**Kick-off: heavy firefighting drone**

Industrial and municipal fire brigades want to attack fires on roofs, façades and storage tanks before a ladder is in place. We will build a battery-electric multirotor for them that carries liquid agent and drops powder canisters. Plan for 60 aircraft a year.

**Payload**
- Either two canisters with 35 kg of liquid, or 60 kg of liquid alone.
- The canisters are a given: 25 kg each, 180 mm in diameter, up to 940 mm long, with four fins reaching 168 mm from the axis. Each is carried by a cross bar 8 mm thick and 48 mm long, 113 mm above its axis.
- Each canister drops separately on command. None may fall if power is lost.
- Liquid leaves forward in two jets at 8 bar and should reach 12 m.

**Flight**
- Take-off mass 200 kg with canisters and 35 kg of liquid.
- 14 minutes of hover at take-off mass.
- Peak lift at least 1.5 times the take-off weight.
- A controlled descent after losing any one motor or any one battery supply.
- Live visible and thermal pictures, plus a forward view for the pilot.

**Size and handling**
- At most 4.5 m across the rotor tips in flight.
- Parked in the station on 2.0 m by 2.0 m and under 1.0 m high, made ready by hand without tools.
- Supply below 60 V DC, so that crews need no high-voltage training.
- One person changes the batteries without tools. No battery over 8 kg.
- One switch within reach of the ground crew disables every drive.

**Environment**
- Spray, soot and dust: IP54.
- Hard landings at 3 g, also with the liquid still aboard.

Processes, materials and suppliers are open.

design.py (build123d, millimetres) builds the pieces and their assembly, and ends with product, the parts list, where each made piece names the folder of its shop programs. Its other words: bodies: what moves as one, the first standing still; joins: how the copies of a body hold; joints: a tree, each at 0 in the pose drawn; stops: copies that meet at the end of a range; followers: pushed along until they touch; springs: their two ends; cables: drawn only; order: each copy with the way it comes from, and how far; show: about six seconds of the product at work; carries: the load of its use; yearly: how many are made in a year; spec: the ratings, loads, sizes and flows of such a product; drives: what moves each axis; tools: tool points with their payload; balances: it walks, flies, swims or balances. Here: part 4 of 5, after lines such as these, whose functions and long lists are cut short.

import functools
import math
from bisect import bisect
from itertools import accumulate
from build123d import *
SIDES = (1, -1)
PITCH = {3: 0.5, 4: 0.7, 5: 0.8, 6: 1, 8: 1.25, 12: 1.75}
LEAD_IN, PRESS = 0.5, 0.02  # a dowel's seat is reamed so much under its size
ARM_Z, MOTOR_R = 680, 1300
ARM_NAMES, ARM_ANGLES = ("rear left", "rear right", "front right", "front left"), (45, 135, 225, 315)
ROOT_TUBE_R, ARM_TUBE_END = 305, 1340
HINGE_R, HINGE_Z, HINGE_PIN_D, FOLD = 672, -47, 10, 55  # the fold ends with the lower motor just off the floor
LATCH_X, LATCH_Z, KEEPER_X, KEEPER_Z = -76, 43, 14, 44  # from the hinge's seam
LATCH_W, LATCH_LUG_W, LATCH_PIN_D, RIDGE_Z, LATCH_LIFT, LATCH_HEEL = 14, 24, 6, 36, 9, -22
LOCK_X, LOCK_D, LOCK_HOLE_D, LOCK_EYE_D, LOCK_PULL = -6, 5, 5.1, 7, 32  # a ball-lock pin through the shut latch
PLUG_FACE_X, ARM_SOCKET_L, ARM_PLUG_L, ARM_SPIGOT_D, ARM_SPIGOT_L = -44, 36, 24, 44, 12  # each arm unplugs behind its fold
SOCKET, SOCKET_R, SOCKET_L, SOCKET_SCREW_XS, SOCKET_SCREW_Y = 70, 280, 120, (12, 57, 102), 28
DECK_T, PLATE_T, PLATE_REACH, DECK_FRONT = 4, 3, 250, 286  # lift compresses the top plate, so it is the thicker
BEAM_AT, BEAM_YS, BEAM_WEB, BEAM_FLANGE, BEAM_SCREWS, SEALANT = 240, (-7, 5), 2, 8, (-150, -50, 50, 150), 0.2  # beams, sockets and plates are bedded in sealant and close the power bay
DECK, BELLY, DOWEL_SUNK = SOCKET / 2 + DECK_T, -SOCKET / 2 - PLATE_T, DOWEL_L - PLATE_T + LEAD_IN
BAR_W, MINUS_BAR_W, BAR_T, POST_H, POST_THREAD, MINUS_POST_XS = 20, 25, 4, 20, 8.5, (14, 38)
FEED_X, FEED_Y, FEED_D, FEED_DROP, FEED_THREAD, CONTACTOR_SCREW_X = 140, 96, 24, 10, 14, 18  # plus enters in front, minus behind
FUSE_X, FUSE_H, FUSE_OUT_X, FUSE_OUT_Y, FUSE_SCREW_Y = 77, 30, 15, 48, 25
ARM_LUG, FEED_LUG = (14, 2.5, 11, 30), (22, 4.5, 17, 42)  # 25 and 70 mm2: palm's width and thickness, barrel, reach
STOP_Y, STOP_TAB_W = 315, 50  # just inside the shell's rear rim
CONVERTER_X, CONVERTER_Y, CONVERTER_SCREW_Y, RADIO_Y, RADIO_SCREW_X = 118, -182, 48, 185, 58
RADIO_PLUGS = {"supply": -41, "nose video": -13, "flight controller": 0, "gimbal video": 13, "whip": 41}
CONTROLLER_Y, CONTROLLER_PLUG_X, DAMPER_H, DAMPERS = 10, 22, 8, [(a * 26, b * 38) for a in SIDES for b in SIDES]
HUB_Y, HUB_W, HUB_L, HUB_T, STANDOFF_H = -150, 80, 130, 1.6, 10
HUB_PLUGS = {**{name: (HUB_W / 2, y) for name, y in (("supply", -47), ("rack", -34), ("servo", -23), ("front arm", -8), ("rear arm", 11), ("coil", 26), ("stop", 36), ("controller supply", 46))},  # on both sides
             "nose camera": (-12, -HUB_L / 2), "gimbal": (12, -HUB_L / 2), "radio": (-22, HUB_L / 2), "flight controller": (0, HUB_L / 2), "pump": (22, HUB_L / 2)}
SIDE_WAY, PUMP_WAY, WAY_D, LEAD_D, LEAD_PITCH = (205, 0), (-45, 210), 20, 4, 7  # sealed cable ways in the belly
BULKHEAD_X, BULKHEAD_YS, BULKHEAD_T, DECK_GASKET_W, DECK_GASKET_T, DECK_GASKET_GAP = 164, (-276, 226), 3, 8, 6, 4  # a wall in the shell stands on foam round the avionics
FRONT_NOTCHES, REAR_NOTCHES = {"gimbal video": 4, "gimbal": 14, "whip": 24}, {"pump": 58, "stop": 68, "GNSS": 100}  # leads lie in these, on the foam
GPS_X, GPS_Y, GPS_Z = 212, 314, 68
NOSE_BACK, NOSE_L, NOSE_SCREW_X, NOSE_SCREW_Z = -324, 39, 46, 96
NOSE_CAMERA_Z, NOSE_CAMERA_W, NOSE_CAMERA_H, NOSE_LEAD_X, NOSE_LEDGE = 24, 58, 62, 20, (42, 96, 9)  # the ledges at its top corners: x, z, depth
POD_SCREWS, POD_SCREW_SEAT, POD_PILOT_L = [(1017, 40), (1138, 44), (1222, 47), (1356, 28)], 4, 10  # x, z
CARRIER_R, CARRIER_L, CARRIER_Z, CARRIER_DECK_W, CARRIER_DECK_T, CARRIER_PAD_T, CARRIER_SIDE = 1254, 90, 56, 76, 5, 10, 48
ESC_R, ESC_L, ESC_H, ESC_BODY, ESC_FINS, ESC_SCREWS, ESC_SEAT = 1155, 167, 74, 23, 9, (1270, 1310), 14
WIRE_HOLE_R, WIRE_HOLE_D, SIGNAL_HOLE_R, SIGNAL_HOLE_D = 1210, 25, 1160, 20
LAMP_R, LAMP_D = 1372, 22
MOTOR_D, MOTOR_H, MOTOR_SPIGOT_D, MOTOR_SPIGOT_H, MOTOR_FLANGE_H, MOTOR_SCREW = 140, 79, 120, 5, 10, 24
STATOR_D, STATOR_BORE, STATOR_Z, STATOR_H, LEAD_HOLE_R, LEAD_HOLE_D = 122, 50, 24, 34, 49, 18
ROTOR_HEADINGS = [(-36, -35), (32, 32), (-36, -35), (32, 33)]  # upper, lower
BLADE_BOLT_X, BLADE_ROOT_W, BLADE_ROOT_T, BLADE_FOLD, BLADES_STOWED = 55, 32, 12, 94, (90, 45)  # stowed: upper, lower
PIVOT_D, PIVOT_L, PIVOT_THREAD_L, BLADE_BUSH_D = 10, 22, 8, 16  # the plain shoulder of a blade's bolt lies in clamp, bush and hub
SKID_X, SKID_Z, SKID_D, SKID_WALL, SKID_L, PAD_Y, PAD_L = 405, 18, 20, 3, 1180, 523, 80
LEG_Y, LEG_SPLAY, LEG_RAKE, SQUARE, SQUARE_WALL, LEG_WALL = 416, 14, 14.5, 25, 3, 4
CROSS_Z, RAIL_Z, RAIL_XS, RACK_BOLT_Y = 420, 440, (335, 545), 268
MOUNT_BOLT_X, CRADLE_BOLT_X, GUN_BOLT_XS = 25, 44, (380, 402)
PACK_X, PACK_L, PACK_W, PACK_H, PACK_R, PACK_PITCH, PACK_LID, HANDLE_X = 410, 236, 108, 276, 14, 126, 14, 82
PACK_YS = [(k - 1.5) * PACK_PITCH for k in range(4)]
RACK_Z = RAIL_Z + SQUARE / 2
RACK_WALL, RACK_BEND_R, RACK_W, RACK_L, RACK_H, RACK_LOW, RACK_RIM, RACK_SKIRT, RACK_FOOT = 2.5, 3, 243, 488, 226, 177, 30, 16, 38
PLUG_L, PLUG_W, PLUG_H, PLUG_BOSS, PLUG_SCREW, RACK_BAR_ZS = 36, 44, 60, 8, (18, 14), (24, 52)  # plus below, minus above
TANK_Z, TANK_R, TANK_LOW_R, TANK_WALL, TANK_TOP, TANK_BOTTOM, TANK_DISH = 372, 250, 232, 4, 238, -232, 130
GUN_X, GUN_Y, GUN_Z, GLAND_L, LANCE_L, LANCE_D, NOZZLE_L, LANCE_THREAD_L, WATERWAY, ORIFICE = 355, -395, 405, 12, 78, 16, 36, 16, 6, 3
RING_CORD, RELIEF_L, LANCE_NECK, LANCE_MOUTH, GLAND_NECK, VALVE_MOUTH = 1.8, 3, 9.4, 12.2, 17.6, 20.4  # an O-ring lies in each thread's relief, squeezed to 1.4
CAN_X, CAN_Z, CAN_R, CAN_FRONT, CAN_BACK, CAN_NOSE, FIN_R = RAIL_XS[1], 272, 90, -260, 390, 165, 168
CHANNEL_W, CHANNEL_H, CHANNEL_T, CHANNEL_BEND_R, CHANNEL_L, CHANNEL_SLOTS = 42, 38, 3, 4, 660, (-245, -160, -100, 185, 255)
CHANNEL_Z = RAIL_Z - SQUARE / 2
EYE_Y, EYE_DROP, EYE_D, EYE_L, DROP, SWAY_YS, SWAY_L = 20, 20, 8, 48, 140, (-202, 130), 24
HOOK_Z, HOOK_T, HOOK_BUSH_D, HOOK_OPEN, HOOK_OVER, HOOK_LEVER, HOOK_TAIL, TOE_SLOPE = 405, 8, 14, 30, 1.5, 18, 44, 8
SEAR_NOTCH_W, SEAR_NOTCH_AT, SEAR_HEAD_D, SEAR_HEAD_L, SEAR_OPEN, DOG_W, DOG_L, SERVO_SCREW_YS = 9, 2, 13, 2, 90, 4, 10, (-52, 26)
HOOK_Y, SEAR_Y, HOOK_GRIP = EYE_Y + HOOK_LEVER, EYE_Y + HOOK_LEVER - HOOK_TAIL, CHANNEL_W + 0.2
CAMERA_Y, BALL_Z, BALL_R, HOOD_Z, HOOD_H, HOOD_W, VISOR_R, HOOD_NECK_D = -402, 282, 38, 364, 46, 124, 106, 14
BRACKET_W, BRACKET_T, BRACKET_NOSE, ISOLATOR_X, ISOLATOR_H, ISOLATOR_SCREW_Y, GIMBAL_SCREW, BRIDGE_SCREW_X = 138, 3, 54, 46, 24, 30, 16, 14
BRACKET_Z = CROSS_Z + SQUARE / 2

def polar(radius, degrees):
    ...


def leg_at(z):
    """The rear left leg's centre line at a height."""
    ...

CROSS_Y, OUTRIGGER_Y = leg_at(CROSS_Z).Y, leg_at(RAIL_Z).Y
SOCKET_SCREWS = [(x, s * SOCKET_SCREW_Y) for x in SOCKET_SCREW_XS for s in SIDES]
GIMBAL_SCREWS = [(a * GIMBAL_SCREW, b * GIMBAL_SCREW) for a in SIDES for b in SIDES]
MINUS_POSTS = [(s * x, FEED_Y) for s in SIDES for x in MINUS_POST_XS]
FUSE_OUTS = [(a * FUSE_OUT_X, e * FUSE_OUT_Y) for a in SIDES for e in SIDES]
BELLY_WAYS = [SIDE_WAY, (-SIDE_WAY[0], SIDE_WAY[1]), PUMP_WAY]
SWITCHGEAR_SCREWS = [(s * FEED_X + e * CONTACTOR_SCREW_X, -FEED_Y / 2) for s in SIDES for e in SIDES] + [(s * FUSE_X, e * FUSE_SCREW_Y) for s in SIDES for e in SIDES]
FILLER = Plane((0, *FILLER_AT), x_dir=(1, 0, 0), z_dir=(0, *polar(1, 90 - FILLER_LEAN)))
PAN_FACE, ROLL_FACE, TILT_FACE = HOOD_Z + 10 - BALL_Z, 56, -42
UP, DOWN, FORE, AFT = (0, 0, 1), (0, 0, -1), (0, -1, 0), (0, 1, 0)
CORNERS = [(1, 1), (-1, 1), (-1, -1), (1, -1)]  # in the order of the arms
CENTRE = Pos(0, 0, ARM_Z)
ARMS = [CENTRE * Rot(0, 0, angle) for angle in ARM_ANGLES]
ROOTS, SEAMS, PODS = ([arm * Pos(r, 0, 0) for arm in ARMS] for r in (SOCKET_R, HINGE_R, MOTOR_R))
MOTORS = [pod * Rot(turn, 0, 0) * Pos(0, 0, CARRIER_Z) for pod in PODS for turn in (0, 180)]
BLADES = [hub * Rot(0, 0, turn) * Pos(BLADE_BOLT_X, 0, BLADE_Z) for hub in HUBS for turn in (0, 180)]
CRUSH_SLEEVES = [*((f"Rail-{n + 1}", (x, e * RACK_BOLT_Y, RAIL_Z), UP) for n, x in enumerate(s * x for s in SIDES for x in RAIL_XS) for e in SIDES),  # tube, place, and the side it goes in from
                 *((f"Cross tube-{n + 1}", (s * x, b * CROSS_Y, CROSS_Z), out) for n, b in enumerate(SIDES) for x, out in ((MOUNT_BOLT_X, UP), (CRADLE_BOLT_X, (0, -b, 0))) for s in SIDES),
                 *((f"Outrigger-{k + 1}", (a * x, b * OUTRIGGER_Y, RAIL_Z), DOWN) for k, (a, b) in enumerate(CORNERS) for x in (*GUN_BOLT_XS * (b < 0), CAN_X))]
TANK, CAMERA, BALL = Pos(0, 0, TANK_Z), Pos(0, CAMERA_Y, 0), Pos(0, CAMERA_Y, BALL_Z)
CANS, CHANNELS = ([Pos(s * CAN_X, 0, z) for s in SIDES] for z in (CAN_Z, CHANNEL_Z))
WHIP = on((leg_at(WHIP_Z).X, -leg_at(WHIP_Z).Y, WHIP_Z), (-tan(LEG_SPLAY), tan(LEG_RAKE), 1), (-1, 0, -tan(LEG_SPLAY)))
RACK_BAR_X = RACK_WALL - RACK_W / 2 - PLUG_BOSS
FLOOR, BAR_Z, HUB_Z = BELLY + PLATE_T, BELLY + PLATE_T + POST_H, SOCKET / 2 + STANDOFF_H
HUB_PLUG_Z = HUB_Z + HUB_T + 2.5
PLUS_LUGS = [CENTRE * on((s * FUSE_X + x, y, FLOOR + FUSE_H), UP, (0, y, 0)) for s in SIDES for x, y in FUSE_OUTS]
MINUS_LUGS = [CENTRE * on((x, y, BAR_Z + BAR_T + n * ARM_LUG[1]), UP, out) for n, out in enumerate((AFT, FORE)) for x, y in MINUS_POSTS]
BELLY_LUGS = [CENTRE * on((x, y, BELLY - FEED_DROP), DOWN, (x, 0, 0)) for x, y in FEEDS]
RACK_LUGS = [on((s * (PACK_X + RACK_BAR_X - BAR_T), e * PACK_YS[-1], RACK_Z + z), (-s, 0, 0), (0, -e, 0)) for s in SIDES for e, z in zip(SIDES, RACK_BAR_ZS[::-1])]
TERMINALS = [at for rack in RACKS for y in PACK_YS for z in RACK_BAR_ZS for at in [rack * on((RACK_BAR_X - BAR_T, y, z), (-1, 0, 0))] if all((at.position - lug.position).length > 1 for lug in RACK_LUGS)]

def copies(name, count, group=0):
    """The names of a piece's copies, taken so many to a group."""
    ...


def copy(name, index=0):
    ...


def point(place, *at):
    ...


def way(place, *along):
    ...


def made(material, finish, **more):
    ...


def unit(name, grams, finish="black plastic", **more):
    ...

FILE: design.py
def thread(d, start, end, male=False, pitch=None):
    return {"male": male, "d": d, "pitch": pitch or PITCH[d], "from": list(start), "to": list(end)}


AL, AL_HARD, AL_SHEET, STAINLESS, STAINLESS_HARD = "aluminium 6061-T6", "aluminium 7075-T6", "aluminium 5052-H32", "stainless steel 304", "stainless steel 420"
BLACK, CARBON, POD_GREY, RACK_GREY, RED = "#141517 paint", "#23272c paint", "#2b2d31 plastic", "#303338 paint", "#b3121a paint"
MADE = {
    "Bottom plate": made(AL, CARBON), "Top plate": made(AL, CARBON), "Beam": made(AL, "aluminium"), "Root socket": made(AL, "aluminium"), "Root tube": made(AL_HARD, CARBON),
    "Distribution bar": made("copper", "tin"), "Rack bar": made("copper", BLACK), "Hub board": made("FR4", "green plastic"),
    "Shell post": made(AL, "aluminium"), "Crush sleeve": made(AL, "aluminium"), "Bearing spacer": made(AL, "aluminium"), "Hatch gasket": made("foam", "black foam"), "Cushion": made("foam", "black foam"),
    "Deck gasket": made("foam", "black foam"), "Shell bulkhead": made("PA12", "white plastic"), "Shell": made("ASA", "#f1f4f7 paint"), "Spine base": made("PA12", "#8f141c paint"), "Spine lid": made("PA12", "#1e2226 paint"), "Nose": made("PA12", BLACK),
    "Arm seal": made("rubber EPDM", "black rubber"), "Inner sleeve": made(AL_HARD, "polished aluminium"), "Outer sleeve": made(AL_HARD, "polished aluminium"),
    "Hinge pin": made(STAINLESS_HARD, "stainless steel"), "Latch": made(AL_HARD, "polished aluminium"), "Latch spring": made("stainless spring steel 301", "stainless steel"),
    "Arm tube": made(AL_HARD, CARBON), "Motor carrier": made(AL, "aluminium"), "Pod cover": made("PA6-GF30", POD_GREY),
    "Motor base": made(AL, BLACK), "Motor shaft": made("alloy steel 42CrMo4", "blackened steel"), "Bell cap": made(AL, BLACK), "Rotor hub": made(AL_HARD, BLACK), "Blade clamp": made(AL_HARD, BLACK),
    **{name: made(AL, BLACK) for name in ("Leg", "Leg plate", "Cross tube", "Outrigger", "Rail", "Gusset", "Skid tee", "Camera bracket", "Camera bridge")},
    "Skid": made(AL_HARD, BLACK), "Skid pad": made("rubber EPDM", "black rubber"), "Skid cap": made("PA12", RED), "Rack tie": made(AL, RACK_GREY),
    **{name: made(AL_SHEET, RACK_GREY) for name in ("Rack trough", "Left-hand rack end", "Right-hand rack end")},
    "Tank cradle": made(AL_SHEET, BLACK), "Tank": made("HDPE", "#9c1016 plastic"), "Tank pad": made("foam", "black foam"),
    "Gun gland": made("brass C360", "brass", threads=[thread(20, (0, 0, -RELIEF_L), (0, 0, -LANCE_THREAD_L), True, 1.5), thread(12, (0, 0, GLAND_L - RELIEF_L), (0, 0, GLAND_L - LANCE_THREAD_L - 3))]),
    "Nozzle": made(AL, RED, threads=[thread(12, (0, 0, RELIEF_L), (0, 0, LANCE_THREAD_L + 3))]),
    "Lance": made(AL, BLACK, threads=[thread(12, (0, 0, -RELIEF_L), (0, 0, -LANCE_THREAD_L), True), thread(12, (0, 0, LANCE_L + RELIEF_L), (0, 0, LANCE_L + LANCE_THREAD_L), True)]),
    "Release channel": made(AL_SHEET, BLACK), "Nose guide": made(STAINLESS, "stainless steel"), "Sway pad": made("PA12", "black plastic"), "Hook bush": made("acetal (POM)", "white plastic"),
    "Hook": made(STAINLESS, "stainless steel"), "Hook pin": made("stainless steel 303", "stainless steel"), "Sear": made(STAINLESS_HARD, "stainless steel"), "Camera hood": made("PA12", "#17191c plastic"),
}
STANDARD = {
    "ISO7380 M3x6": ["Board screw"], "ISO7380 M3x10": ["Gimbal screw"], "ISO7380 M4x8": ["Avionics screw", "Isolator screw"], "ISO7380 M4x10": ["Servo screw", "Socket screw"],
    "ISO7380 M5x8": ["Sleeve screw", "Root screw"], "ISO7380 M5x12": ["Peg screw"], "ISO7380 M5x14": ["Beam screw", "Spine screw", "Post screw", "Switchgear screw"], "ISO7380 M5x30 A2": ["Skid screw"], "ISO7380 M5x50": ["Pad bolt"],
    "ISO7380 M6x10": ["Insulator screw"], "ISO7380 M6x12": ["Fuse screw"], "ISO7380 M6x14": ["Deck screw", "Terminal screw"], "ISO7380 M6x16": ["Bar screw"], "ISO7380 M6x20": ["Leg screw", "Lug screw"], "ISO7380 M6x35": ["Gun bolt"],
    "ISO7380 M6x45": ["Hub screw"], "ISO7380 M8x16": ["Feed screw"], "ISO4762 M5x35": ["Controller screw"], "ISO4762 M6x20": ["Motor screw"], "ISO4762 M6x35": ["Pump bolt"],
    "ISO4762 M6x40": ["Guide bolt", "Channel bolt", "Bracket bolt", "Rack bolt"], "ISO4762 M6x45": ["Cradle bolt"],
    "TAPPING 2.9x13": ["Lid screw", "Nose screw", "Pod screw", "Bridge screw"], "ISO7040 M5": ["Pad nut"], "ISO7040 M6": ["Rack nut", "Cradle nut", "Channel nut", "Bracket nut"],
    "ISO4035 M8": ["Antenna nut"], "ISO4035 M16x1.5": ["Shaft nut", "Panel nut"], "ISO2338 3x6": ["Stator pin"], "ISO2338 6x24": ["Latch pin", "Keeper pin"], "ISO2338 8x16": ["Socket dowel"],
    "DIN6799 8": ["Hinge clip", "Hook clip"], "DIN137 M10": ["Wave washer"], "STANDOFF M3x10": ["Standoff"], "BEARING 6203": ["Bearing outer", "Bearing inner"], "ORING 9x1.8": ["Lance ring"], "ORING 17x1.8": ["Gland ring"],
}  # Screws in tapped metal, and the shaft nuts, go in with thread locker, which also seals those in the belly
BLACK_SCREWS = ("Hub screw", "Rack bolt", "Rack nut", "Gun bolt", "Guide bolt", "Channel bolt", "Channel nut", "Cradle bolt", "Bracket bolt", "Pod screw", "Pad bolt", "Controller screw")
MOTOR_KIT, PACK = "frameless outrunner motor 122 x 34, 55 rpm/V, 60 V 10 kW peak", "lithium battery pack 14S 51.8 V 22 Ah with fuse, power button, protection board, thermistor and CAN"
CANISTER, GIMBAL, SERVO = "dry-powder extinguishing canister 180 x 940", "three-axis servo gimbal with direct-drive motors, zoom and thermal Ethernet camera, 12 V 15 W", "waterproof servo 12 V 6 N m"
FEED_THROUGH = "sealed feed-through terminal 60 V 500 A, M8"
VALVES = [f"spray gun valve with lever, M20 x 1.5, {hand} hand" for hand in ("left", "right")]
UNITS = {
    "Stator": unit(MOTOR_KIT, 1400, "copper"), "Magnet ring": unit(MOTOR_KIT, 660, "#0f1113 paint"),
    "Bearing clip": unit("circlip DIN 472 40", 5, "blackened steel", material="spring steel", flexible=True), "Bearing spring": unit("wave spring 39 x 35, 100 N at 1.5 mm, 3 mm free", 1, "steel", material="spring steel"),
    **{f"{level} blade": unit(f"carbon folding-propeller blade 58 inch, {hand}, balanced in pairs, 3000 rpm", 210, "#2a333d paint") for level, hand in (("Upper", "clockwise"), ("Lower", "counter-clockwise"))},
    "Blade bush": unit("bronze root bush 10 x 16 x 12", 13, "bronze", material="phosphor bronze"), "Thrust washer": unit("PTFE thrust washer 10 x 30 x 1", 1.4, "black plastic", material="PTFE"),
    "Blade bolt": unit("low-head shoulder screw 10 x 22, M8 x 8, class 12.9", 21, "blackened steel", material="alloy steel 42CrMo4", threads=[thread(8, (0, 0, -PIVOT_L), (0, 0, -PIVOT_L - PIVOT_THREAD_L), True)]),
    "Speed controller": unit("potted FOC speed controller 60 V 200 A with pulse and CAN inputs", 480, "#6c7075 paint"),
    "Red lamp": unit("LED navigation lamp red 12 V 3 W", 12, "#ff1a1a plastic"), "Green lamp": unit("LED navigation lamp green 12 V 3 W", 12, "#19f07a plastic"),
    "Grommet": unit("sealing grommet 20 for two 4 mm leads and 3 mm plate", 3, "black rubber", material="rubber EPDM"),
    "Lead bush": unit("nylon insulating bush 18 x 9", 0.5, material="PA6"),
    "Edge trim": unit("rubber edge trim for 4 mm plate, 830 long", 14, "black rubber", material="rubber EPDM"),
    "Arm socket": unit("sealed hybrid socket 55 mm, 4 x 200 A and 7 signal contacts", 95), "Arm plug": unit("sealed hybrid plug 55 mm, 4 x 200 A and 7 signal contacts", 70, "orange plastic"),
    "Lock pin": unit("ball-lock pin 5 x 25", 7, "stainless steel", material="stainless steel 420"),
    "Hinge bush": unit("wrapped bronze bush 10 x 12 x 15", 4, "bronze", material="phosphor bronze"),
    "Insulator": unit("busbar insulator M6 x 20", 16, "red plastic", threads=[thread(6, (0, 0, 0), (0, 0, POST_THREAD)), thread(6, (0, 0, POST_H), (0, 0, POST_H - POST_THREAD))]),
    "Feed-through": unit(FEED_THROUGH, 60, "red plastic", threads=[thread(FEED_D, (0, 0, 0), (0, 0, FEED_THREAD), True, 1.5), thread(8, (0, 0, -FEED_DROP), (0, 0, FEED_THREAD - FEED_DROP)),
                                                                  thread(8, (0, 0, PLATE_T + POST_H), (0, 0, PLATE_T + POST_H - FEED_THREAD))]),
    "Feed-through nut": unit("nylon lock nut M24 x 1.5", 3, threads=[thread(FEED_D, (0, 0, 0), (0, 0, 7), pitch=1.5)]),
    "Contactor": unit("sealed contactor 60 V 500 A with precharge and 5 A fused tap, 12 V 2 W coil", 380, threads=[thread(5, (s * CONTACTOR_SCREW_X, 0, 0), (s * CONTACTOR_SCREW_X, 0, 12)) for s in SIDES]),
    "Fuse block": unit("fuse block 70 V with four slow 150 A fuses and one of 30 A", 290, threads=[*(thread(6, (x, y, FUSE_H), (x, y, FUSE_H - 12)) for x, y in FUSE_OUTS), *(thread(5, (0, s * FUSE_SCREW_Y, 0), (0, s * FUSE_SCREW_Y, 12)) for s in SIDES),
                                                                                                  thread(8, (FEED_X - FUSE_X, 0, POST_H), (FEED_X - FUSE_X, 0, POST_H - FEED_THREAD))]),
    **{name: unit(f"crimp lug {size}", grams, "tin", material="copper") for name, size, grams in (("Arm lug", "25 mm2 M6", 10), ("Feed lug", "70 mm2 M8", 32), ("Rack lug", "70 mm2 M6", 32))},
    "Stop button": unit("sealed two-pole latching stop switch 16 mm, 12 V 3 A", 35, "red plastic", threads=[thread(16, (0, 0, 0), (0, 0, 16), True, 1.5)]),
    "Converter": unit("DC converter 60 V to 12 V 100 W with fuse", 130, "aluminium"), "Radio": unit("data and video radio with two Ethernet inputs and fan, 12 V 12 W", 160),
    "Flight controller": unit("flight controller with three inertial units, dual RTK receiver and two supply inputs, 12 V 6 W", 190, "#4a4d52 paint"), "Damper": unit("adhesive gel damper 12 x 8", 1, "blue rubber", material="silicone"),
    "GNSS antenna": unit("helical GNSS antenna, M8 stud", 25, threads=[thread(8, (0, 0, 0), (0, 0, -12), True)]), "Nose camera": unit("pilot's Ethernet camera with obstacle radar, 12 V 4 W", 90, "#0b0f12 plastic"),
    "Whip antenna": unit("whip antenna 900 MHz with tube clip", 110), "Tube plug": unit("ribbed tube plug 25 x 25 for 3 mm wall", 4, material="TPE"),
    "Battery": unit(PACK, 6140, "#6a727c plastic"), "Battery handle": unit(PACK, 58, "#33373e plastic"), "Battery gauge": unit(PACK, 2, "#3be07a plastic"),
    "Battery socket": unit("anti-spark battery socket 60 V 200 A", 95, threads=[*(thread(6, (-PLUG_BOSS, 0, z - RACK_WALL), (FEED_THREAD - PLUG_BOSS, 0, z - RACK_WALL)) for z in RACK_BAR_ZS),
                                                                                *(thread(4, (PLUG_SCREW[0], s * PLUG_SCREW[1], 0), (PLUG_SCREW[0], s * PLUG_SCREW[1], 9)) for s in SIDES)]),
    "Filler": unit("vented filler cap with spin-weld neck 50", 40, material="HDPE"), "Tank outlet": unit("spin-weld elbow outlet with strainer, push-in 16", 20, material="HDPE"),
    "Pump": unit("diaphragm pump 52 V 1000 W, 32 L/min at 10 bar, with driver, bypass, shut-off valve and push-in ports", 3000, threads=[thread(6, (s * MOUNT_BOLT_X, 0, 0), (s * MOUNT_BOLT_X, 0, 14)) for s in SIDES]),
    **{f"{hand} valve": unit(name, 240, BLACK, threads=[thread(20, (0, RELIEF_L, 0), (0, 20, 0), pitch=1.5), *(thread(6, (s * (x - GUN_X), -OUTRIGGER_Y - GUN_Y, CHANNEL_Z - GUN_Z), (s * (x - GUN_X), -OUTRIGGER_Y - GUN_Y, CHANNEL_Z - GUN_Z - 12)) for x in GUN_BOLT_XS)])
       for hand, name, s in zip(("Left", "Right"), VALVES, SIDES)},
    "Left valve lever": unit(VALVES[0], 20, RED), "Right valve lever": unit(VALVES[1], 20, RED),
    "Servo": unit(SERVO, 170, threads=[thread(4, (x, 0, 0), (x, 0, -8)) for x in SERVO_SCREW_YS]), "Servo output": unit(SERVO, 10, "steel"),
    "Canister": unit(CANISTER, 20800, "#d9dde1 paint"), "Canister nose": unit(CANISTER, 3000, "#c4141c paint"), "Canister fin": unit(CANISTER, 100, "#c4141c paint"), "Canister tail": unit(CANISTER, 800, "chrome"),
    "Isolator": unit("wire rope isolator 74 x 24", 35, "stainless steel", threads=[*(thread(4, (0, s * ISOLATOR_SCREW_Y, 0), (0, s * ISOLATOR_SCREW_Y, 7)) for s in SIDES), thread(4, (0, 0, ISOLATOR_H), (0, 0, ISOLATOR_H - 7))]),
    "Gimbal base": unit(GIMBAL, 170, threads=[thread(3, (x, y, HOOD_Z + HOOD_H - 4 - BALL_Z), (x, y, HOOD_Z + HOOD_H - 12 - BALL_Z)) for x, y in GIMBAL_SCREWS]),
    "Gimbal pan arm": unit(GIMBAL, 130), "Gimbal roll arm": unit(GIMBAL, 90), "Gimbal head": unit(GIMBAL, 260),
}

SIDE_NAMES = ("left", "right")
ARM_BODIES = [f"{name} arm" for name in ARM_NAMES]
ROTOR_NAMES = [f"{name} {level} rotor" for name in ARM_NAMES for level in ("upper", "lower")]
BLADE_COPIES = [copy(("Upper blade", "Lower blade")[n // 2 % 2], n // 4 * 2 + n % 2) for n in range(16)]
BLADE_NAMES = [f"{ROTOR_NAMES[n // 2]} blade {n % 2 + 1}" for n in range(16)]
LAMPS = ["Red lamp-1", "Green lamp-1", "Green lamp-2", "Red lamp-2"]
GIMBAL_PARTS = ["Gimbal base-1", "Gimbal pan arm-1", "Gimbal roll arm-1", "Gimbal head-1"]
CAN_PARTS = [[copy("Canister", i), copy("Canister nose", i), copy("Canister tail", i), *copies("Canister fin", 4, i)] for i in (0, 1)]


def grouped(group, **counts):
    return [name for piece, count in counts.items() for name in copies(piece.replace("_", " "), count, group)]


def bodies():
    found = {"frame": ["Bottom plate-1"], "camera pan": GIMBAL_PARTS[1:2], "camera roll": GIMBAL_PARTS[2:3], "camera head": GIMBAL_PARTS[3:]}
    for k, name in enumerate(ARM_NAMES):
        found[ARM_BODIES[k]] = [LAMPS[k], *grouped(k, Outer_sleeve=1, Sleeve_screw=1, Hinge_bush=1, Keeper_pin=1, Arm_tube=1, Motor_carrier=1, Speed_controller=2, Controller_screw=4, Pod_cover=2,
                                                   Pod_screw=2 * len(POD_SCREWS), Motor_base=2, Motor_screw=8, Bearing_outer=4, Bearing_clip=2, Bearing_spring=2, Stator=2, Stator_pin=2, Lead_bush=2)]
        found |= {f"{name} latch": [copy("Latch", k)], f"{name} lock pin": [copy("Lock pin", k)]}
    for m, name in enumerate(ROTOR_NAMES):
        found[name] = grouped(m, Motor_shaft=1, Bearing_inner=2, Bearing_spacer=1, Shaft_nut=1, Magnet_ring=1, Bell_cap=1, Rotor_hub=1, Blade_clamp=1, Hub_screw=4, Blade_bolt=2, Thrust_washer=4, Wave_washer=2)
    for i, side in enumerate(SIDE_NAMES):
        found |= {f"{side} sear": grouped(i, Sear=1, Servo_output=1), f"{side} hook": [copy("Hook", i)], f"{side} canister": CAN_PARTS[i]}
    return found | {name: [BLADE_COPIES[n], copy("Blade bush", n)] for n, name in enumerate(BLADE_NAMES)}


def hinge(name, fixed, moves, place, at, axis, **more):
    return {"name": name, "type": "hinge", "on": fixed, "moves": moves, "at": point(place, *at), "axis": way(place, *axis), **more}


def stowed(k):
    """An arm's rotors turned square to it, and their blades swept back toward the body."""
    angles = {}
    for i, s in enumerate(SIDES):
        m, heading = 2 * k + i, s * (ROTOR_HEADINGS[k][i] - ARM_ANGLES[k]) % 360
        angles[ROTOR_NAMES[m]] = heading % 180 - 90
        angles |= {BLADE_NAMES[2 * m + n]: e * (1 if heading < 180 else -1) * BLADES_STOWED[i] for n, e in enumerate(SIDES)}
    return angles


def joints():
    for k, name in enumerate(ARM_NAMES):
        yield {"name": f"{name} lock pin", "type": "slide", "on": "frame", "moves": f"{name} lock pin", "at": point(SEAMS[k], LOCK_X, 0, KEEPER_Z), "axis": way(SEAMS[k], *AFT), "range": [0, LOCK_PULL], "loose": True}
        yield hinge(f"{name} latch", "frame", f"{name} latch", SEAMS[k], (LATCH_X, 0, LATCH_Z), FORE, range=[0, LATCH_LIFT])
        yield hinge(f"{name} fold", "frame", ARM_BODIES[k], SEAMS[k], (0, 0, HINGE_Z), AFT, range=[0, FOLD], after={f"{name} latch": LATCH_LIFT} | stowed(k), holds_by=[copy("Latch", k), copy("Keeper pin", k)])
    for m, name in enumerate(ROTOR_NAMES):
        yield hinge(name, ARM_BODIES[m // 2], name, MOTORS[m], (0, 0, MOTOR_H / 2), DOWN)  # forward: upper clockwise, lower counter-clockwise
    for n, name in enumerate(BLADE_NAMES):
        yield hinge(name, ROTOR_NAMES[n // 2], name, BLADES[n], (0, 0, 0), UP, range=[-BLADE_FOLD, BLADE_FOLD], holds_by=[copy("Thrust washer", 2 * n), BLADE_COPIES[n]])
    yield hinge("camera pan", "frame", "camera pan", BALL, (0, 0, PAN_FACE), UP, range=[-90, 90])
    yield hinge("camera roll", "camera pan", "camera roll", BALL, (0, ROLL_FACE, 0), AFT, range=[-40, 40])
    yield hinge("camera tilt", "camera roll", "camera head", BALL, (TILT_FACE, 0, 0), (-1, 0, 0), range=[-90, 30])
    for i, side in enumerate(SIDE_NAMES):
        yield hinge(f"{side} release", "frame", f"{side} sear", CANS[i], (0, SEAR_Y, HOOK_Z - CAN_Z), (1, 0, 0), range=[0, SEAR_OPEN])
        yield hinge(f"{side} hook", "frame", f"{side} hook", CANS[i], (0, HOOK_Y, HOOK_Z - CAN_Z), (1, 0, 0), range=[-HOOK_OVER, HOOK_OPEN], after={f"{side} release": SEAR_OPEN}, holds_by=[copy("Sear", i), copy("Hook", i)])
        yield {"name": f"{side} drop", "type": "slide", "on": "frame", "moves": f"{side} canister", "at": point(CANS[i], 0, EYE_Y, CAN_R), "axis": DOWN, "range": [-0.6, DROP], "comes_out": True}


def stops():
    for k, name in enumerate(ARM_NAMES):
        for at in (0, FOLD):
            yield {"joint": f"{name} fold", "at": at, "between": [copy("Outer sleeve", k), copy("Inner sleeve", k)]}
        yield {"joint": f"{name} latch", "at": 0, "between": [copy("Latch", k), copy("Keeper pin", k)]}
        yield {"joint": f"{name} latch", "at": LATCH_LIFT, "between": [copy("Latch", k), copy("Inner sleeve", k)]}
    for i, side in enumerate(SIDE_NAMES):
        for at in (-HOOK_OVER, HOOK_OPEN):
            yield {"joint": f"{side} hook", "at": at, "between": [copy("Hook", i), copy("Release channel", i)]}
    for n, name in enumerate(BLADE_NAMES):
        for s in SIDES:
            yield {"joint": name, "at": s * BLADE_FOLD, "between": [BLADE_COPIES[n], copy("Rotor hub", n // 2)]}


def drives():
    for m, name in enumerate(ROTOR_NAMES):  # 0.174 N m an ampere. Hovering at 224 kg takes 1800 rpm and 19 N m; the peak, 200 A at 2400 rpm, lifts 405 kg
        yield {"joint": name, "by": [copy("Stator", m), copy("Magnet ring", m)], "rated": 22.5, "peak": 35, "speed": 14400}
    for n, name in enumerate(("camera pan", "camera roll", "camera tilt")):
        yield {"joint": name, "by": GIMBAL_PARTS[n:n + 2], "rated": 0.15, "peak": 0.4, "speed": 60}
    for i, side in enumerate(SIDE_NAMES):
        yield {"joint": f"{side} release", "by": [copy("Servo", i), copy("Servo output", i)], "rated": 3, "peak": 6, "speed": 240}


def joins():
    for k, (a, b) in enumerate(CORNERS):
        side, end = SIDES.index(a), SIDES.index(b)
        for first, second, how in (("Root tube", "Root socket", "glue"), ("Root tube", "Inner sleeve", "glue"), ("Arm tube", "Outer sleeve", "glue"), ("Arm tube", "Motor carrier", "glue"), ("Arm seal", "Root tube", "press"),
                                   ("Arm socket", "Root tube", "glue"), ("Arm plug", "Arm socket", "snap"),
                                   ("Hinge bush", "Outer sleeve", "press"), ("Keeper pin", "Outer sleeve", "press"), ("Latch pin", "Inner sleeve", "press"), ("Hinge clip", "Hinge pin", "snap"), ("Tube plug", "Outrigger", "press"),
                                   ("Leg", "Leg plate", "weld"), ("Leg", "Skid tee", "weld"), ("Leg", "Outrigger", "weld"), ("Leg", "Gusset", "weld")):  # TIG fillets
            yield [copy(first, k), copy(second, k), how]
        yield from ([copy(piece, k), copy("Cross tube", end), "weld"] for piece in ("Leg", "Gusset"))
        yield from ([copy("Outrigger", k), rail, "weld"] for rail in copies("Rail", 2, side))
        yield from ([copy(piece, k), copy("Skid", side), "glue"] for piece in ("Skid pad", "Skid cap"))
        yield from ([copy("Damper", k), other, "glue"] for other in ("Top plate-1", "Flight controller-1"))
        yield [copy("Standoff", k), "Top plate-1", "press"]
        yield from ([dowel, copy("Root socket", k), "press"] for dowel in copies("Socket dowel", 8, k))
    for m in range(8):
        yield from ([part, copy("Motor base", m), how] for part, how in ((copy("Bearing outer", 2 * m), "press"), (copy("Bearing clip", m), "snap"), (copy("Stator pin", m), "press"), (copy("Lead bush", m), "press")))
        yield from ([inner, copy("Motor shaft", m), "press"] for inner in copies("Bearing inner", 2, m))
        yield [copy("Hook bush", m), copy("Release channel", m // 4), "press"]
        yield [copy("Stator", m), copy("Motor base", m), "glue"]
        yield [copy("Magnet ring", m), copy("Bell cap", m), "glue"]
        yield [copy("Battery", m), copy("Rack trough", m // 4), "snap"]
        yield from ([copy("Battery", m), copy(part, m), "glue"] for part in ("Battery handle", "Battery gauge"))  # they come fitted to the bought pack
        yield [copy("Cushion", m), copy("Sway pad", m // 2), "glue"]
    for i in (0, 1):
        yield [copy("Hook clip", i), copy("Hook pin", i), "snap"]
        yield from ([part, copy("Rack trough", i), "weld"] for part in (copy("Left-hand rack end", i), copy("Right-hand rack end", i), *copies("Rack tie", 3, i)))
    yield from ([copy("Crush sleeve", n), tube, "glue"] for n, (tube, _, _) in enumerate(CRUSH_SLEEVES))
    yield from ([copy("Blade bush", n), blade, "glue"] for n, blade in enumerate(BLADE_COPIES))  # it comes bonded into the blade
    yield from ([grommet, "Bottom plate-1", "snap"] for grommet in copies("Grommet", len(BELLY_WAYS)))
    yield from ([trim, "Top plate-1", "snap"] for trim in copies("Edge trim", 2))
    yield from (["Deck gasket-1", "Top plate-1", "glue"], ["Shell bulkhead-1", "Shell-1", "glue"])
    yield from ([fitting, "Tank-1", "weld"] for fitting in ("Filler-1", "Tank outlet-1"))  # spin welds
    yield from (["Tank pad-1", "Bottom plate-1", "glue"], ["Hatch gasket-1", "Spine base-1", "glue"], ["Nose camera-1", "Nose-1", "glue"], ["Whip antenna-1", "Leg-4", "snap"])


def put(names, come=UP, travel=60, **more):
    return {"put": [names] if isinstance(names, str) else names, "from": list(come), "travel": travel, **more}


def first(names):
    return {"put": [names] if isinstance(names, str) else names}


def group(name, steps, come=UP, travel=60):
    return [{"group": name, "steps": steps}, put(f"@{name}", come, travel)]


def led(names, *path):
    """Put in by several straight moves, given from its place outward."""
    return {"put": [names] if isinstance(names, str) else names, "path": [list(move) for move in path]}


def frame_steps():
    """The welded landing frame."""
    steps = []
    for end, (left, right) in enumerate(((0, 1), (3, 2))):
        trestle = [first(copy("Cross tube", end))]
        for k in (left, right):
            a, b = CORNERS[k]
            trestle += [put(copy("Leg", k), (a, 0, 0)), put(copy("Gusset", k), (0, b, 0)), put(copy("Outrigger", k), (a, 0, 0)), put(copy("Leg plate", k)), put(copy("Skid tee", k), DOWN)]
        steps += [*trestle, put(copies("Rail", 4), FORE)] if end == 0 else group("front trestle", trestle, FORE)
    return steps + [put([copy("Crush sleeve", n) for n, sleeve in enumerate(CRUSH_SLEEVES) if sleeve[2] == out], out, 30) for out in (UP, DOWN, FORE, AFT)]


def gear_steps():
    """What hangs on the landing frame."""
    steps = [put(copies("Skid", 2), FORE, SKID_L)]
    for k, (a, b) in enumerate(CORNERS):
        steps += [put(copy("Skid screw", k), (-a, 0, 0), 40), put(copy("Tube plug", k), (a, 0, 0), 20), put(copy("Skid pad", k), (0, b, 0), 130), put(copy("Skid cap", k), (0, b, 0), 30)]
    steps += [put("Whip antenna-1", way(WHIP, *AFT)), put("Tank cradle-1", DOWN, 100)]
    for b, pair in zip(SIDES, (0, 1)):
        steps += [put(copies("Cradle bolt", 2, pair), (0, b, 0)), put(copies("Cradle nut", 2, pair), (0, -b, 0), 15)]
    steps += [put("Pump-1", AFT, 100), put(copies("Pump bolt", 2), DOWN)]
    mount = [first("Camera bracket-1"), put(copies("Isolator", 2)), put(copies("Isolator screw", 4), DOWN), put("Camera bridge-1"), put(copies("Isolator screw", 2, 2)),
             *group("gimbal", [first("Camera hood-1"), put(GIMBAL_PARTS, DOWN), put(copies("Gimbal screw", 4))], DOWN), put(copies("Bridge screw", 2))]
    tank = [first("Tank-1"), put("Filler-1", way(FILLER.location, *UP)), put("Tank outlet-1", DOWN)]
    return [*steps, *group("camera", mount, FORE), put(copies("Bracket bolt", 2)), put(copies("Bracket nut", 2), DOWN, 20), *group("tank", tank, UP, 560)]


def side_steps():
    """Release, battery rack and spray gun of each side."""
    steps = []
    for i, s in enumerate(SIDES):
        out, inward, hand = (s, 0, 0), (-s, 0, 0), SIDE_NAMES[i].title()
        reach = CHANNEL_T + 1
        release = [first(copy("Release channel", i)), *(led(copy("Hook bush", 4 * i + n), (-s * e * reach, 0, 0), (0, 0, -40)) for n, e in enumerate(SIDES * 2)), put(copy("Sear", i), inward),
                   put(grouped(i, Servo=1, Servo_output=1), inward), put(copies("Servo screw", 2, i), out, 12), put(copies("Sway pad", 2, i), DOWN), put(copies("Cushion", 4, i), DOWN),
                   put(copies("Pad bolt", 2, i), out), put(copies("Pad nut", 2, i), inward, 15)]
        rack = [first(copy("Rack trough", i)), put(copies("Rack tie", 3, i), UP, 80), put(copy("Left-hand rack end", i), (0, s, 0)), put(copy("Right-hand rack end", i), (0, -s, 0)),
                led(copies("Battery socket", 4, i), (s * 2 * PLUG_BOSS, 0, 0), (0, 0, RACK_H)), put(copies("Socket screw", 8, i), DOWN, 20), put(copies("Rack bar", 2, i), inward), put(copies("Terminal screw", len(TERMINALS) // 2, i), inward, 25)]
        rings = [{"put": [ring_], "in_place": "opened"} for ring_ in (copy("Gland ring", i), *copies("Lance ring", 2, i))]  # closed rings, stretched over their threads
        lance = [first(copy("Lance", i)), *rings[1:], put(copy("Nozzle", i), FORE, 20), put(copy("Gun gland", i), AFT, 20), rings[0]]
        gun = [first([f"{hand} valve-1", f"{hand} valve lever-1"]), *group(f"{SIDE_NAMES[i]} lance", lance, FORE, 25)]
        steps += [*group(f"{SIDE_NAMES[i]} release", release, DOWN), put(copy("Nose guide", i), DOWN), put(grouped(i, Guide_bolt=1, Channel_bolt=1), DOWN), put(copies("Channel nut", 2, i), UP, 20),
                  {"group": f"{SIDE_NAMES[i]} rack", "steps": rack}, led(f"@{SIDE_NAMES[i]} rack", (0, 0, 3), (s * 340, 0, 0)), put(copies("Rack bolt", 4, i), DOWN), put(copies("Rack nut", 4, i), UP, 20),
                  put(copies("Rack lug", 2, i), inward, 20), put(copies("Lug screw", 2, i), inward, 25),
                  *group(f"{SIDE_NAMES[i]} gun", gun, FORE, 100), put(copies("Gun bolt", 2, i))]
    return steps


def centre_steps():
    """The centre frame: the power bay and the arm roots are wired while it is open, and the deck closes it."""
    beam_screws, posts = 4 * len(BEAM_SCREWS), len(MINUS_POSTS)
    steps = [first("Bottom plate-1"), put(copies("Grommet", len(BELLY_WAYS)), DOWN, 20), put("Tank pad-1", DOWN), put([*copies("Feed-through", 4), "Stop button-1"], DOWN), put([*copies("Feed-through nut", 4), "Panel nut-1"]),
             put([*copies("Insulator", posts), *copies("Fuse block", 2)]), put(copies("Insulator screw", posts), DOWN), put([*copies("Contactor", 2), "Distribution bar-1"]), put(copies("Switchgear screw", len(SWITCHGEAR_SCREWS)), DOWN),
             put(copies("Feed screw", 6)), put(copies("Feed lug", 4), DOWN), put(copies("Feed screw", 10)[6:], DOWN)]
    for k, arm in enumerate(ARMS):
        out = way(arm, 1, 0, 0)
        root = [first(copy("Root socket", k)), put(copies("Socket dowel", 4, 2 * k), UP, 20), put(copies("Socket dowel", 4, 2 * k + 1), DOWN, 20), put(copy("Root tube", k), out, 110), put(copy("Root screw", k), way(arm, *AFT), 20),
                put(copy("Arm seal", k), out, 120), put(copy("Inner sleeve", k), out, 110), put(copy("Arm socket", k), out, 100), put(copy("Peg screw", k), DOWN, 20)]
        steps += group(f"{ARM_NAMES[k]} root", root)
    steps += [put(copies("Beam", 4), UP, 80), put(copies("Beam screw", beam_screws, 1), DOWN), put(copies("Arm lug", len(PLUS_LUGS) + posts)), put(copies("Arm lug", len(PLUS_LUGS) + 2 * posts)[-posts:]),
              put([*copies("Fuse screw", len(PLUS_LUGS)), *copies("Bar screw", posts)])]
    deck = [first("Top plate-1"), put(copies("Standoff", 4), DOWN), put([*copies("Edge trim", 2), "Deck gasket-1"], UP, 20), put(copies("Shell post", 4)), put(copies("Post screw", 4), DOWN),
            put([*copies("Converter", 2), "Radio-1", *copies("Damper", 4), "Hub board-1"]), put([*copies("Avionics screw", 6), *copies("Board screw", 4), "Flight controller-1"])]
    return [*steps, *group("deck", deck), put([*copies("Deck screw", 4 * len(SOCKET_SCREWS)), *copies("Beam screw", beam_screws)])]


def cover_steps():
    shell = [first("Shell-1"), put("Shell bulkhead-1", DOWN, 140), put(copies("GNSS antenna", 2)), put(copies("Antenna nut", 2), DOWN, 20)]
    return [*group("shell", shell, UP, 160), *group("spine", [first("Spine base-1"), put("Hatch gasket-1", DOWN)]), put(copies("Spine screw", 4)), *group("nose", [first("Nose-1"), put("Nose camera-1", AFT)], FORE), put(copies("Nose screw", 2), FORE),
            put("Spine lid-1"), put(copies("Lid screw", 2))]


def arm_steps(k):
    """One arm with its two motors, built aside, then plugged and pinned to its root."""
    out, left, right = (way(ARMS[k], *v) for v in ((1, 0, 0), AFT, FORE))
    arm = [first(copy("Outer sleeve", k)), put(grouped(k, Hinge_bush=1, Keeper_pin=1), left), put(copy("Arm tube", k), out, 100), put(copy("Sleeve screw", k), DOWN, 20), put(copy("Motor carrier", k), out, 100)]
    for m, up, down, flank in ((2 * k, UP, DOWN, left), (2 * k + 1, DOWN, UP, right)):
        bearings = [[copy("Bearing outer", 2 * m + n), copy("Bearing inner", 2 * m + n)] for n in (0, 1)]
        spindle = [first(copy("Motor base", m)), put(copy("Stator pin", m), out, 20), put(bearings[0], down), put(grouped(m, Bearing_clip=1, Lead_bush=1), down, 20), put(grouped(m, Bearing_spacer=1, Bearing_spring=1), up), put(bearings[1], up),
                   put(copy("Motor shaft", m), up, 80), put(copy("Shaft nut", m), down), put(copy("Stator", m), up, 100)]
        arm += [put(copy("Speed controller", m), flank), put(copies("Controller screw", 2, m), flank), *group(f"{ROTOR_NAMES[m]} spindle", spindle, up), put(copies("Motor screw", 4, m), up, 80)]
    arm += [put(copy("Pod cover", 2 * k), left, 90), put(LAMPS[k], right), put(copy("Pod cover", 2 * k + 1), right, 90), put(copies("Pod screw", len(POD_SCREWS), 2 * k), left, 80),
            put(copies("Pod screw", len(POD_SCREWS), 2 * k + 1), right, 80)]
    steps = [put(copy("Arm plug", k), out, 70), *group(ARM_BODIES[k], arm, out), put(copy("Hinge pin", k), left), put(copy("Hinge clip", k), DOWN, 20), put(copy("Latch spring", k)), put(copy("Latch", k)),
             put(grouped(k, Latch_pin=1, Lock_pin=1), left)]
    for m, up, down in ((2 * k, UP, DOWN), (2 * k + 1, DOWN, UP)):
        washers = copies("Thrust washer", 4, m)
        head = [first(copy("Rotor hub", m)), put(washers[1::2], up), *(step for n in (2 * m, 2 * m + 1) for step in group(BLADE_NAMES[n], [first(BLADE_COPIES[n]), put(copy("Blade bush", n), up, 20)], up)),
                put(washers[::2], up), put(copies("Wave washer", 2, m), up), put(copy("Blade clamp", m), up), put(copies("Blade bolt", 2, m), up)]
        steps += [*group(f"{ROTOR_NAMES[m]} bell", [first(copy("Bell cap", m)), put(copy("Magnet ring", m), down)], up, 110), *group(f"{ROTOR_NAMES[m]} head", head, up), put(copies("Hub screw", 4, m), up)]
    return steps


def order():
    steps = [*frame_steps(), *gear_steps(), *group("centre frame", centre_steps(), UP, 100), *(led(copies("Leg screw", len(SOCKET_SCREWS), k), (0, 0, -24), way(arm, 500, 0, 0)) for k, arm in enumerate(ARMS)), *side_steps(), *cover_steps()]
    steps += [step for k in range(4) for step in arm_steps(k)]
    steps += [put(grouped(n, Battery=1, Battery_handle=1, Battery_gauge=1), UP, 320) for n in range(8)]
    for i, s in enumerate(SIDES):
        steps += [led(copy("Hook", i), (0, 25, 0), (0, 0, -70)), led(CAN_PARTS[i], (0, 0, -DROP), (s * 300, 0, 0)) | {"aside": {copy("Hook", i): [0, 14, 0]}},
                  put(copy("Hook pin", i), (s, 0, 0)), put(copy("Hook clip", i), DOWN, 20)]
    return steps


# Terminal boots, small plugs and ring terminals, ties, and the sleeves where leads leave the arm tubes are left off the cables
# Supply rails
#   51.8 V left, 310 A hovering, 800 A for seconds: left rack's four packs > rack bars > 70 mm2 feeds > feed-throughs > contactor > fuse block, 150 A a motor > 25 mm2 pairs > arm plugs >
#     the upper speed controllers rear left and front right, and the lower ones rear right and front left: two rotors of each hand, so that one rail alone keeps heading and attitude
#   51.8 V right, likewise: the other four speed controllers, and the pump (19 A, 4 mm2 pair) behind the block's 30 A fuse. Both rails share the minus bar
#   12 V, 8 A: two converters, each on a 5 A fused tap ahead of its contactor > hub board, where either converter feeds three rails through diodes:
#     flight left and flight right, each with its fuse and hold-up capacitor > one input of the flight controller, and one pole of the stop button > one contactor coil; no processor lies in this path
#     payload > a fuse for each branch > lamps, radio, nose camera, pump signal, logic, and behind the stop the gimbal and the release servos
#   3.3 V, 50 mA: the hub board's regulator > its processor and CAN transceiver
# Drives: each motor takes three 10 mm2 leads from the 200 A controller beside it, which senses the rotor from the windings (no encoder, no brake) and has its own pulse line from the flight controller, with CAN as the spare.
#   The gimbal has its own drivers and encoders (12 V and CAN); the servos get pulses and a separately switched 12 V from the hub board, and their sears stay shut without power.
# Sensors: inertial units and RTK receiver in the flight controller, with a coax to each GNSS antenna; radar and the packs' monitors on CAN; Ethernet from each camera to the radio, and a coax from that to the whip.
# Stop: the latching button under the tail opens both contactors and takes the 12 V from gimbal and servos, so it cuts every drive; it keeps the aircraft safe on the ground. With the rotors turning, the pilot's kill
#   switch or, on the ground, the crew's hand-held stop halts them by radio. The packs' power buttons switch everything off.
POWER, GROUND, SIGNAL = "red rubber", "black rubber", "grey rubber"
LANE_R, SLACK_FROM, SLACK_STEP, SLACK_TWISTS = 17, 760, 12, [10, 20, *[30] * 22, 20, 10]  # two loose turns in each arm tube feed the fold


def cable(d, finish, corners, arm=None, bend=3.5):
    """A cable through corners about the aircraft's centre, each rounded to so many diameters; past the seam it belongs to the arm."""
    corners = [Vector(*corner) for corner in corners]
    ways = [(b - a).normalized() for a, b in zip(corners, corners[1:])]
    spots = [(corners[0], ways[0])]
    for corner, before, after in zip(corners[1:], ways, ways[1:]):
        half = math.radians(before.get_angle(after)) / 2
        reach, middle = bend * d * math.tan(half), (corner + (after - before).normalized() * bend * d * (1 / math.cos(half) - 1) if half > 0.01 else corner, (before + after).normalized())
        spots += [(corner - before * reach, before), middle, (corner + after * reach, after)] if half > 0.3 else [middle]
    spots.append((corners[-1], ways[-1]))
    return {"d": d, "finish": finish, "through": [[ARM_BODIES[arm] if arm is not None and math.hypot(at.X, at.Y) > HINGE_R else "frame", point(CENTRE, *at), [round(v, 3) for v in along]] for at, along in spots]}


def turned_by(place, corners):
    return [tuple((place * Pos(*corner)).position) for corner in corners]


def plug(name, s=1, out=0):
    """In front of a socket of the hub board; s is the side, for those that come in pairs."""
    x, y = HUB_PLUGS[name]
    return (s * (x + out), HUB_Y + y, HUB_PLUG_Z) if x == HUB_W / 2 else (x, HUB_Y + y + math.copysign(out, y), HUB_PLUG_Z)


def lug_lead(place, lug, straight):
    """The end of a lug's barrel, and a point so much further along its cable."""
    return turned_by(Pos(0, 0, -ARM_Z) * place, [(lug[3] + run, 0, lug[2] / 2 + LEAD_IN) for run in (0, straight)])


def lug_at(places, x, way_y):
    """Of the lugs at x, the one whose cable leaves this way along Y."""
    return next(place for place in places if abs(place.position.X - x) < 1 and way(place, 1, 0, 0)[1] * way_y > 0)

def root_cables(k):
    """From the power bay to the arm's socket. Arms on one diagonal take their upper motor's supply from the same rack, so the plus leads cross in the left root tubes."""
    (a, e), turn, (across, high), back = CORNERS[k], Rot(0, 0, ARM_ANGLES[k]), polar(LANE_R, 30), HINGE_R + PLUG_FACE_X - ARM_SOCKET_L
    for s in SIDES:
        near, post = s == a, MINUS_POST_XS[s == a]
        mouth, pin = -s * e * across, s * a * e * across
        plus = lug_lead(lug_at(PLUS_LUGS, s * FUSE_X + a * FUSE_OUT_X, e), ARM_LUG, 60 if near else 82)
        over = [(*plus[1][:2], 8)] if near else [(*plus[1][:2], 9 + 6 * a), (a * 95, e * 168, 9 + 6 * a)]
        swap = (0, 21 if near else 11) if mouth != pin else (pin, high)
        yield cable(9, POWER, [plus[0], (plus[0][0], plus[0][1] + e * 8, plus[0][2]), *over,
                               *turned_by(turn, [(SOCKET_R - 52, mouth, high), (ROOT_TUBE_R + 100, mouth, high), (ROOT_TUBE_R + 180, *swap), (back - 25, pin, high), (back, pin, high)])])
        minus = lug_lead(lug_at(MINUS_LUGS, a * post, e), ARM_LUG, 4 if e > 0 else 8)
        under = [(a * post, 168, -8) if near else (a * post, 184, -14)] if e > 0 else [(a * post, 0, -20), (a * post, -150 if near else -176, -20)]
        yield cable(9, GROUND, [*minus, *under, *turned_by(turn, [(SOCKET_R - 42, mouth, -high), (back, mouth, -high)])])
    name = ("rear arm", "front arm")[e < 0]
    x, y, z = plug(name, a, 20)
    bay = [(a * 84, y, 24), (a * 125, y, 24)] if e < 0 else [(a * 72, y + 40, 26), (a * 104, -60, 26), (a * 112, 112, 26)]
    yield cable(6, SIGNAL, [plug(name, a), (x, y, z), *bay, *turned_by(turn, [(SOCKET_R - 30, 0, 19), (ROOT_TUBE_R, 0, 19), (ROOT_TUBE_R + 80, 0, 0), (back, 0, 0)])])


def arm_cables(k):
    """From the arm's plug, across the fold, to the pod."""
    turn, start = Rot(0, 0, ARM_ANGLES[k]), HINGE_R + PLUG_FACE_X + ARM_PLUG_L

    def lane(angle, *tail):
        coil = [(SLACK_FROM + SLACK_STEP * n, *polar(LANE_R, twist)) for n, twist in enumerate(accumulate(SLACK_TWISTS, initial=angle))]
        return turned_by(turn, [*((r, *polar(LANE_R, angle)) for r in (start, HINGE_R + 65, SLACK_FROM - SLACK_STEP)), *coil, (coil[-1][0] + SLACK_STEP, *coil[-1][1:]), *tail])

    for s in SIDES:  # to the upper motor's controller, then the lower one's
        for finish, up in ((GROUND, -1), (POWER, 1)):
            yield cable(9, finish, lane(90 - 90 * s + 30 * s * up, (WIRE_HOLE_R - 60, s * 12, up * 5), (WIRE_HOLE_R - 16, s * 12, up * 5), (WIRE_HOLE_R + 20, s * CARRIER_SIDE, up * 5)), k)
    yield cable(5, SIGNAL, lane(90, (SIGNAL_HOLE_R - 16, 0, LANE_R), (SIGNAL_HOLE_R + 14, 0, 42), (SIGNAL_HOLE_R + 40, 26, 38), (SIGNAL_HOLE_R + 52, CARRIER_SIDE, 28)), k)
    yield cable(3, SIGNAL, lane(270, (WIRE_HOLE_R + 20, 0, -LANE_R), (ESC_SCREWS[0], 0, 0), (LAMP_R - 14, 0, 0)), k)
    jumper = [(ESC_R + 20, s * y, z) for s in SIDES for y, z in ((CARRIER_SIDE, -26), (20, -42))[::s]]
    yield cable(4, SIGNAL, turned_by(turn, jumper), k)
    for flip in (0, 180):
        for x, y, finish in ((-4.3, 2.5, POWER), (0, -4.5, GROUND), (4.3, 2.5, "blue rubber")):
            leads = [(1.7 * x, CARRIER_SIDE + 3, ESC_H / 2), (x, LEAD_HOLE_R + y, CARRIER_Z - 2), (x, LEAD_HOLE_R + y, CARRIER_Z + STATOR_Z - 6)]
            yield cable(6.5, finish, turned_by(turn * Pos(MOTOR_R, 0, 0) * Rot(flip, 0, 0), leads), k)


def notch(x, end, run=16):
    """Through a notch of the bulkhead, from inside: 0 is its front wall, 1 its rear."""
    return [(x, BULKHEAD_YS[end] + math.copysign(run, BULKHEAD_YS[end]) * n, DECK + DECK_GASKET_T + LEAD_D / 2) for n in (-1, 1)]


def radio(name, out=0):
    return (RADIO_PLUGS[name], RADIO_Y - 38 - out, DECK + 12)


def controller(n, end, out=0):
    """In front of one of the flight controller's three sockets at each end."""
    return (n * CONTROLLER_PLUG_X, CONTROLLER_Y + end * (52 + out), DECK + DAMPER_H + 12)


def side_cables(s):
    turn, z, i = Rot(0, 0, 90 - 90 * s), HUB_PLUG_Z, SIDES.index(s)
    for n, finish in enumerate((GROUND, POWER)):
        rack, belly = lug_lead(RACK_LUGS[2 * i + n], FEED_LUG, 0)[0], lug_lead(BELLY_LUGS[2 * n + i], FEED_LUG, 0)[0]
        yield cable(16, finish, [rack, (rack[0], belly[1], rack[2]), (rack[0], *belly[1:]), belly], bend=3.1)
    sense, level = PACK_X + RACK_BAR_X + 2.5, RACK_Z + sum(RACK_BAR_ZS) / 2 - ARM_Z
    for y in PACK_YS[:-1]:
        yield cable(3, SIGNAL, turned_by(turn, [(sense, y + 11, level), (sense, y + PACK_PITCH - 11, level)]))
    (x, inlet, high), (_, outlet, _), top = *((s * CONVERTER_X, CONVERTER_Y + e * 44, DECK + 10) for e in SIDES), FLOOR + 54
    yield cable(3, POWER, [(s * (FEED_X + 9), -FEED_Y / 2, top), (s * (FEED_X + 9), -FEED_Y / 2, 38), (x + 2 * s, -100, high), (x + 2 * s, inlet, high)])
    yield cable(3, GROUND, [(s * (FEED_X - 7), FEED_Y - 4, BAR_Z + BAR_T + 2), (s * 120, 60, 8), (s * 120, 10, 36), (x - 2 * s, -100, high), (x - 2 * s, inlet, high)])
    yield cable(4, POWER, [(x, outlet, high), (x, outlet - 18, high), (s * 66, outlet - 18, z), plug("supply", s, 26), plug("supply", s)])
    yield cable(3, SIGNAL, [plug("coil", s), plug("coil", s, 44), (s * (FEED_X - 9), -FEED_Y / 2, 40), (s * (FEED_X - 9), -FEED_Y / 2, top)])
    yield cable(3, POWER, [plug("controller supply", s), plug("controller supply", s, 13), (s * 53, -62, 59), controller(s, -1, 16), controller(s, -1)])
    stop = s * REAR_NOTCHES["stop"]
    yield cable(LEAD_D, SIGNAL, [plug("stop", s), plug("stop", s, 28), *notch(stop, 1), (stop, STOP_Y - 40, 44), (s * 40, STOP_Y, BELLY + 28), (s * 6.5, STOP_Y, BELLY + 28)])
    bar, (way_x, _) = sense - 18, SIDE_WAY
    for name, n, tail in (("rack", -1, [(s * (bar + 1), -s * 22, level + 30), (s * (bar + 2), -s * 24, level), (s * sense, s * (PACK_YS[1] + 11), level)]),
                          ("servo", 1, [(s * (bar - 2), s * 22, RAIL_Z - ARM_Z - 20), (s * 430, SEAR_Y, RAIL_Z - ARM_Z - 20), (s * (CAN_X - CHANNEL_W / 2 - 48), SEAR_Y, HOOK_Z - ARM_Z)])):
        y, hole = HUB_Y + HUB_PLUGS[name][1], s * n * LEAD_PITCH / 2
        bay = [(s * 76, y, 31), (s * 130, y, 31), (s * (way_x - 8 * n), -100, 31), (s * way_x, hole, 8 + 8 * s * n), (s * way_x, hole, BELLY - 24)]
        yield cable(LEAD_D, SIGNAL, [plug(name, s), plug(name, s, 16), *bay, (s * (bar - 2), s * n * 22, -96), *tail])
    gnss = s * REAR_NOTCHES["GNSS"]
    yield cable(LEAD_D, GROUND, [controller(s, 1), controller(s, 1, 18), (s * 84, 106, 58), *notch(gnss, 1), (s * (GPS_X - 40), GPS_Y - 35, GPS_Z - 16), (s * (GPS_X - 3), GPS_Y - 3, GPS_Z - 11)])
    port, tail = (70, CROSS_Y + 76, BRACKET_Z + 69 - 11 * s - ARM_Z), (s * GUN_X, GUN_Y + 128, GUN_Z - ARM_Z)
    yield cable(12, GROUND, [port, (port[0], port[1] + 56, port[2]), (s * GUN_X, port[1] + 40, tail[2]), (s * GUN_X, 200, tail[2]), tail])  # hose to the gun


def centre_cables():
    z, pump, over = HUB_PLUG_Z, (-95, CROSS_Y + 14, BRACKET_Z + 58 - ARM_Z), DECK + DAMPER_H + 30
    yield cable(6, SIGNAL, [plug("flight controller"), plug("flight controller", out=10), controller(0, -1, 10), controller(0, -1)])
    yield cable(4, SIGNAL, [controller(0, 1), controller(0, 1, 22), radio("flight controller", 22), radio("flight controller")])
    yield cable(3, POWER, [plug("radio"), plug("radio", out=12), (-41, -55, z), radio("supply")])

    def to_nose(s):
        return [(s * NOSE_LEAD_X, -245, 100), (s * NOSE_LEAD_X, -290, NOSE_SCREW_Z - 5), (s * NOSE_LEAD_X, NOSE_BACK - 13, NOSE_SCREW_Z - 5), (s * NOSE_LEAD_X, NOSE_BACK - 13, NOSE_CAMERA_Z + 36)]

    def forward(name):
        return [radio(name), radio(name, 16), *((RADIO_PLUGS[name], CONTROLLER_Y + e * 58, over) for e in SIDES)]

    def to_gimbal(n, x):
        leg = [(leg_at(h).X - 17, -leg_at(h).Y - 9 + n, h - ARM_Z) for h in (610, 465)]  # tied to the frame
        return [*notch(x, 0)[:1], (x, -DECK_FRONT - 14, DECK + DECK_GASKET_T + LEAD_D / 2), (x, -DECK_FRONT - 14, -64 + 2 * n), *leg, (90, -CROSS_Y - 10 + n, CROSS_Z + 17 - ARM_Z), (20, -CROSS_Y - 30 + n, -190 - n),
                (0, CAMERA_Y + n, -185 - n), (0, CAMERA_Y + n, HOOD_Z + HOOD_H - 4 - ARM_Z)]

    yield cable(3, GROUND, [plug("nose camera"), plug("nose camera", out=12), (-10, -225, 72), (-2, -208, 92), (16, -222, 100), *to_nose(1)])
    yield cable(LEAD_D, "blue rubber", [*forward("nose video"), (-NOSE_LEAD_X, -150, 100), *to_nose(-1)], bend=3.1)
    yield cable(LEAD_D, GROUND, [plug("gimbal"), plug("gimbal", out=16), *to_gimbal(2.3, FRONT_NOTCHES["gimbal"])])
    yield cable(LEAD_D, "blue rubber", [*forward("gimbal video"), (FRONT_NOTCHES["gimbal video"], -215, 66), *to_gimbal(-2.3, FRONT_NOTCHES["gimbal video"])])
    whip, x = turned_by(Pos(0, 0, -ARM_Z) * WHIP * Location((8, SQUARE / 2 + 21, 0), (0, -LEG_SPLAY, 0)), [(0, 0, 205), (0, 0, 150)]), FRONT_NOTCHES["whip"]
    yield cable(LEAD_D, GROUND, [radio("whip"), radio("whip", 16), (41, 100, 68), (41, -50, 68), (x, -215, 68), notch(x, 0)[0], (x, -DECK_FRONT - 14, DECK + DECK_GASKET_T + LEAD_D / 2), (x, -DECK_FRONT - 14, -50), (220, -310, -62), *whip])

    def to_pump(n):
        return [(-135, pump[1] + 9 * n, pump[2] + 45), (-125, pump[1] + 9 * n, pump[2]), (pump[0], pump[1] + 9 * n, pump[2])]

    for n, finish, start in ((1, POWER, [(-FUSE_X, 0, FLOOR + FUSE_H + 12), (-FUSE_X, 0, 27), (-FUSE_X, 120, 27)]), (0, GROUND, [(-FEED_X + 5, FEED_Y + 7, BAR_Z + BAR_T + 2), (-122, 124, BAR_Z + BAR_T + 2), (-106, 148, -27), (-90, 206, -27), (-90, 206, 9)])):
        hole = (PUMP_WAY[0], PUMP_WAY[1] + (n - 0.5) * LEAD_PITCH)
        yield cable(LEAD_D, finish, [*start, (*hole, start[-1][2]), (*hole, BELLY - 24), *to_pump(n - 1)])
    x = REAR_NOTCHES["pump"]
    yield cable(LEAD_D, SIGNAL, [plug("pump"), plug("pump", out=14), (x, -45, z), *notch(x, 1)[:1], (x, PLATE_REACH + 16, DECK + DECK_GASKET_T + LEAD_D / 2), (x - 10, PLATE_REACH + 18, -58), (-60, pump[1] - 5, -78), *to_pump(1)])
    suction, outlet = (70, CROSS_Y + 76, BRACKET_Z + 36 - ARM_Z), (0, 44, TANK_Z + TANK_BOTTOM - 22 - ARM_Z)
    yield cable(16, GROUND, [outlet, (0, 250, outlet[2]), (70, suction[1] + 85, -380), (70, suction[1] + 70, suction[2]), suction])  # suction hose


def cables():
    yield from (lead for k in range(4) for lead in (*root_cables(k), *arm_cables(k)))
    yield from (lead for s in SIDES for lead in side_cables(s))
    yield from centre_cables()


def spun(turns):
    return {name: 360 * turns for name in ROTOR_NAMES}
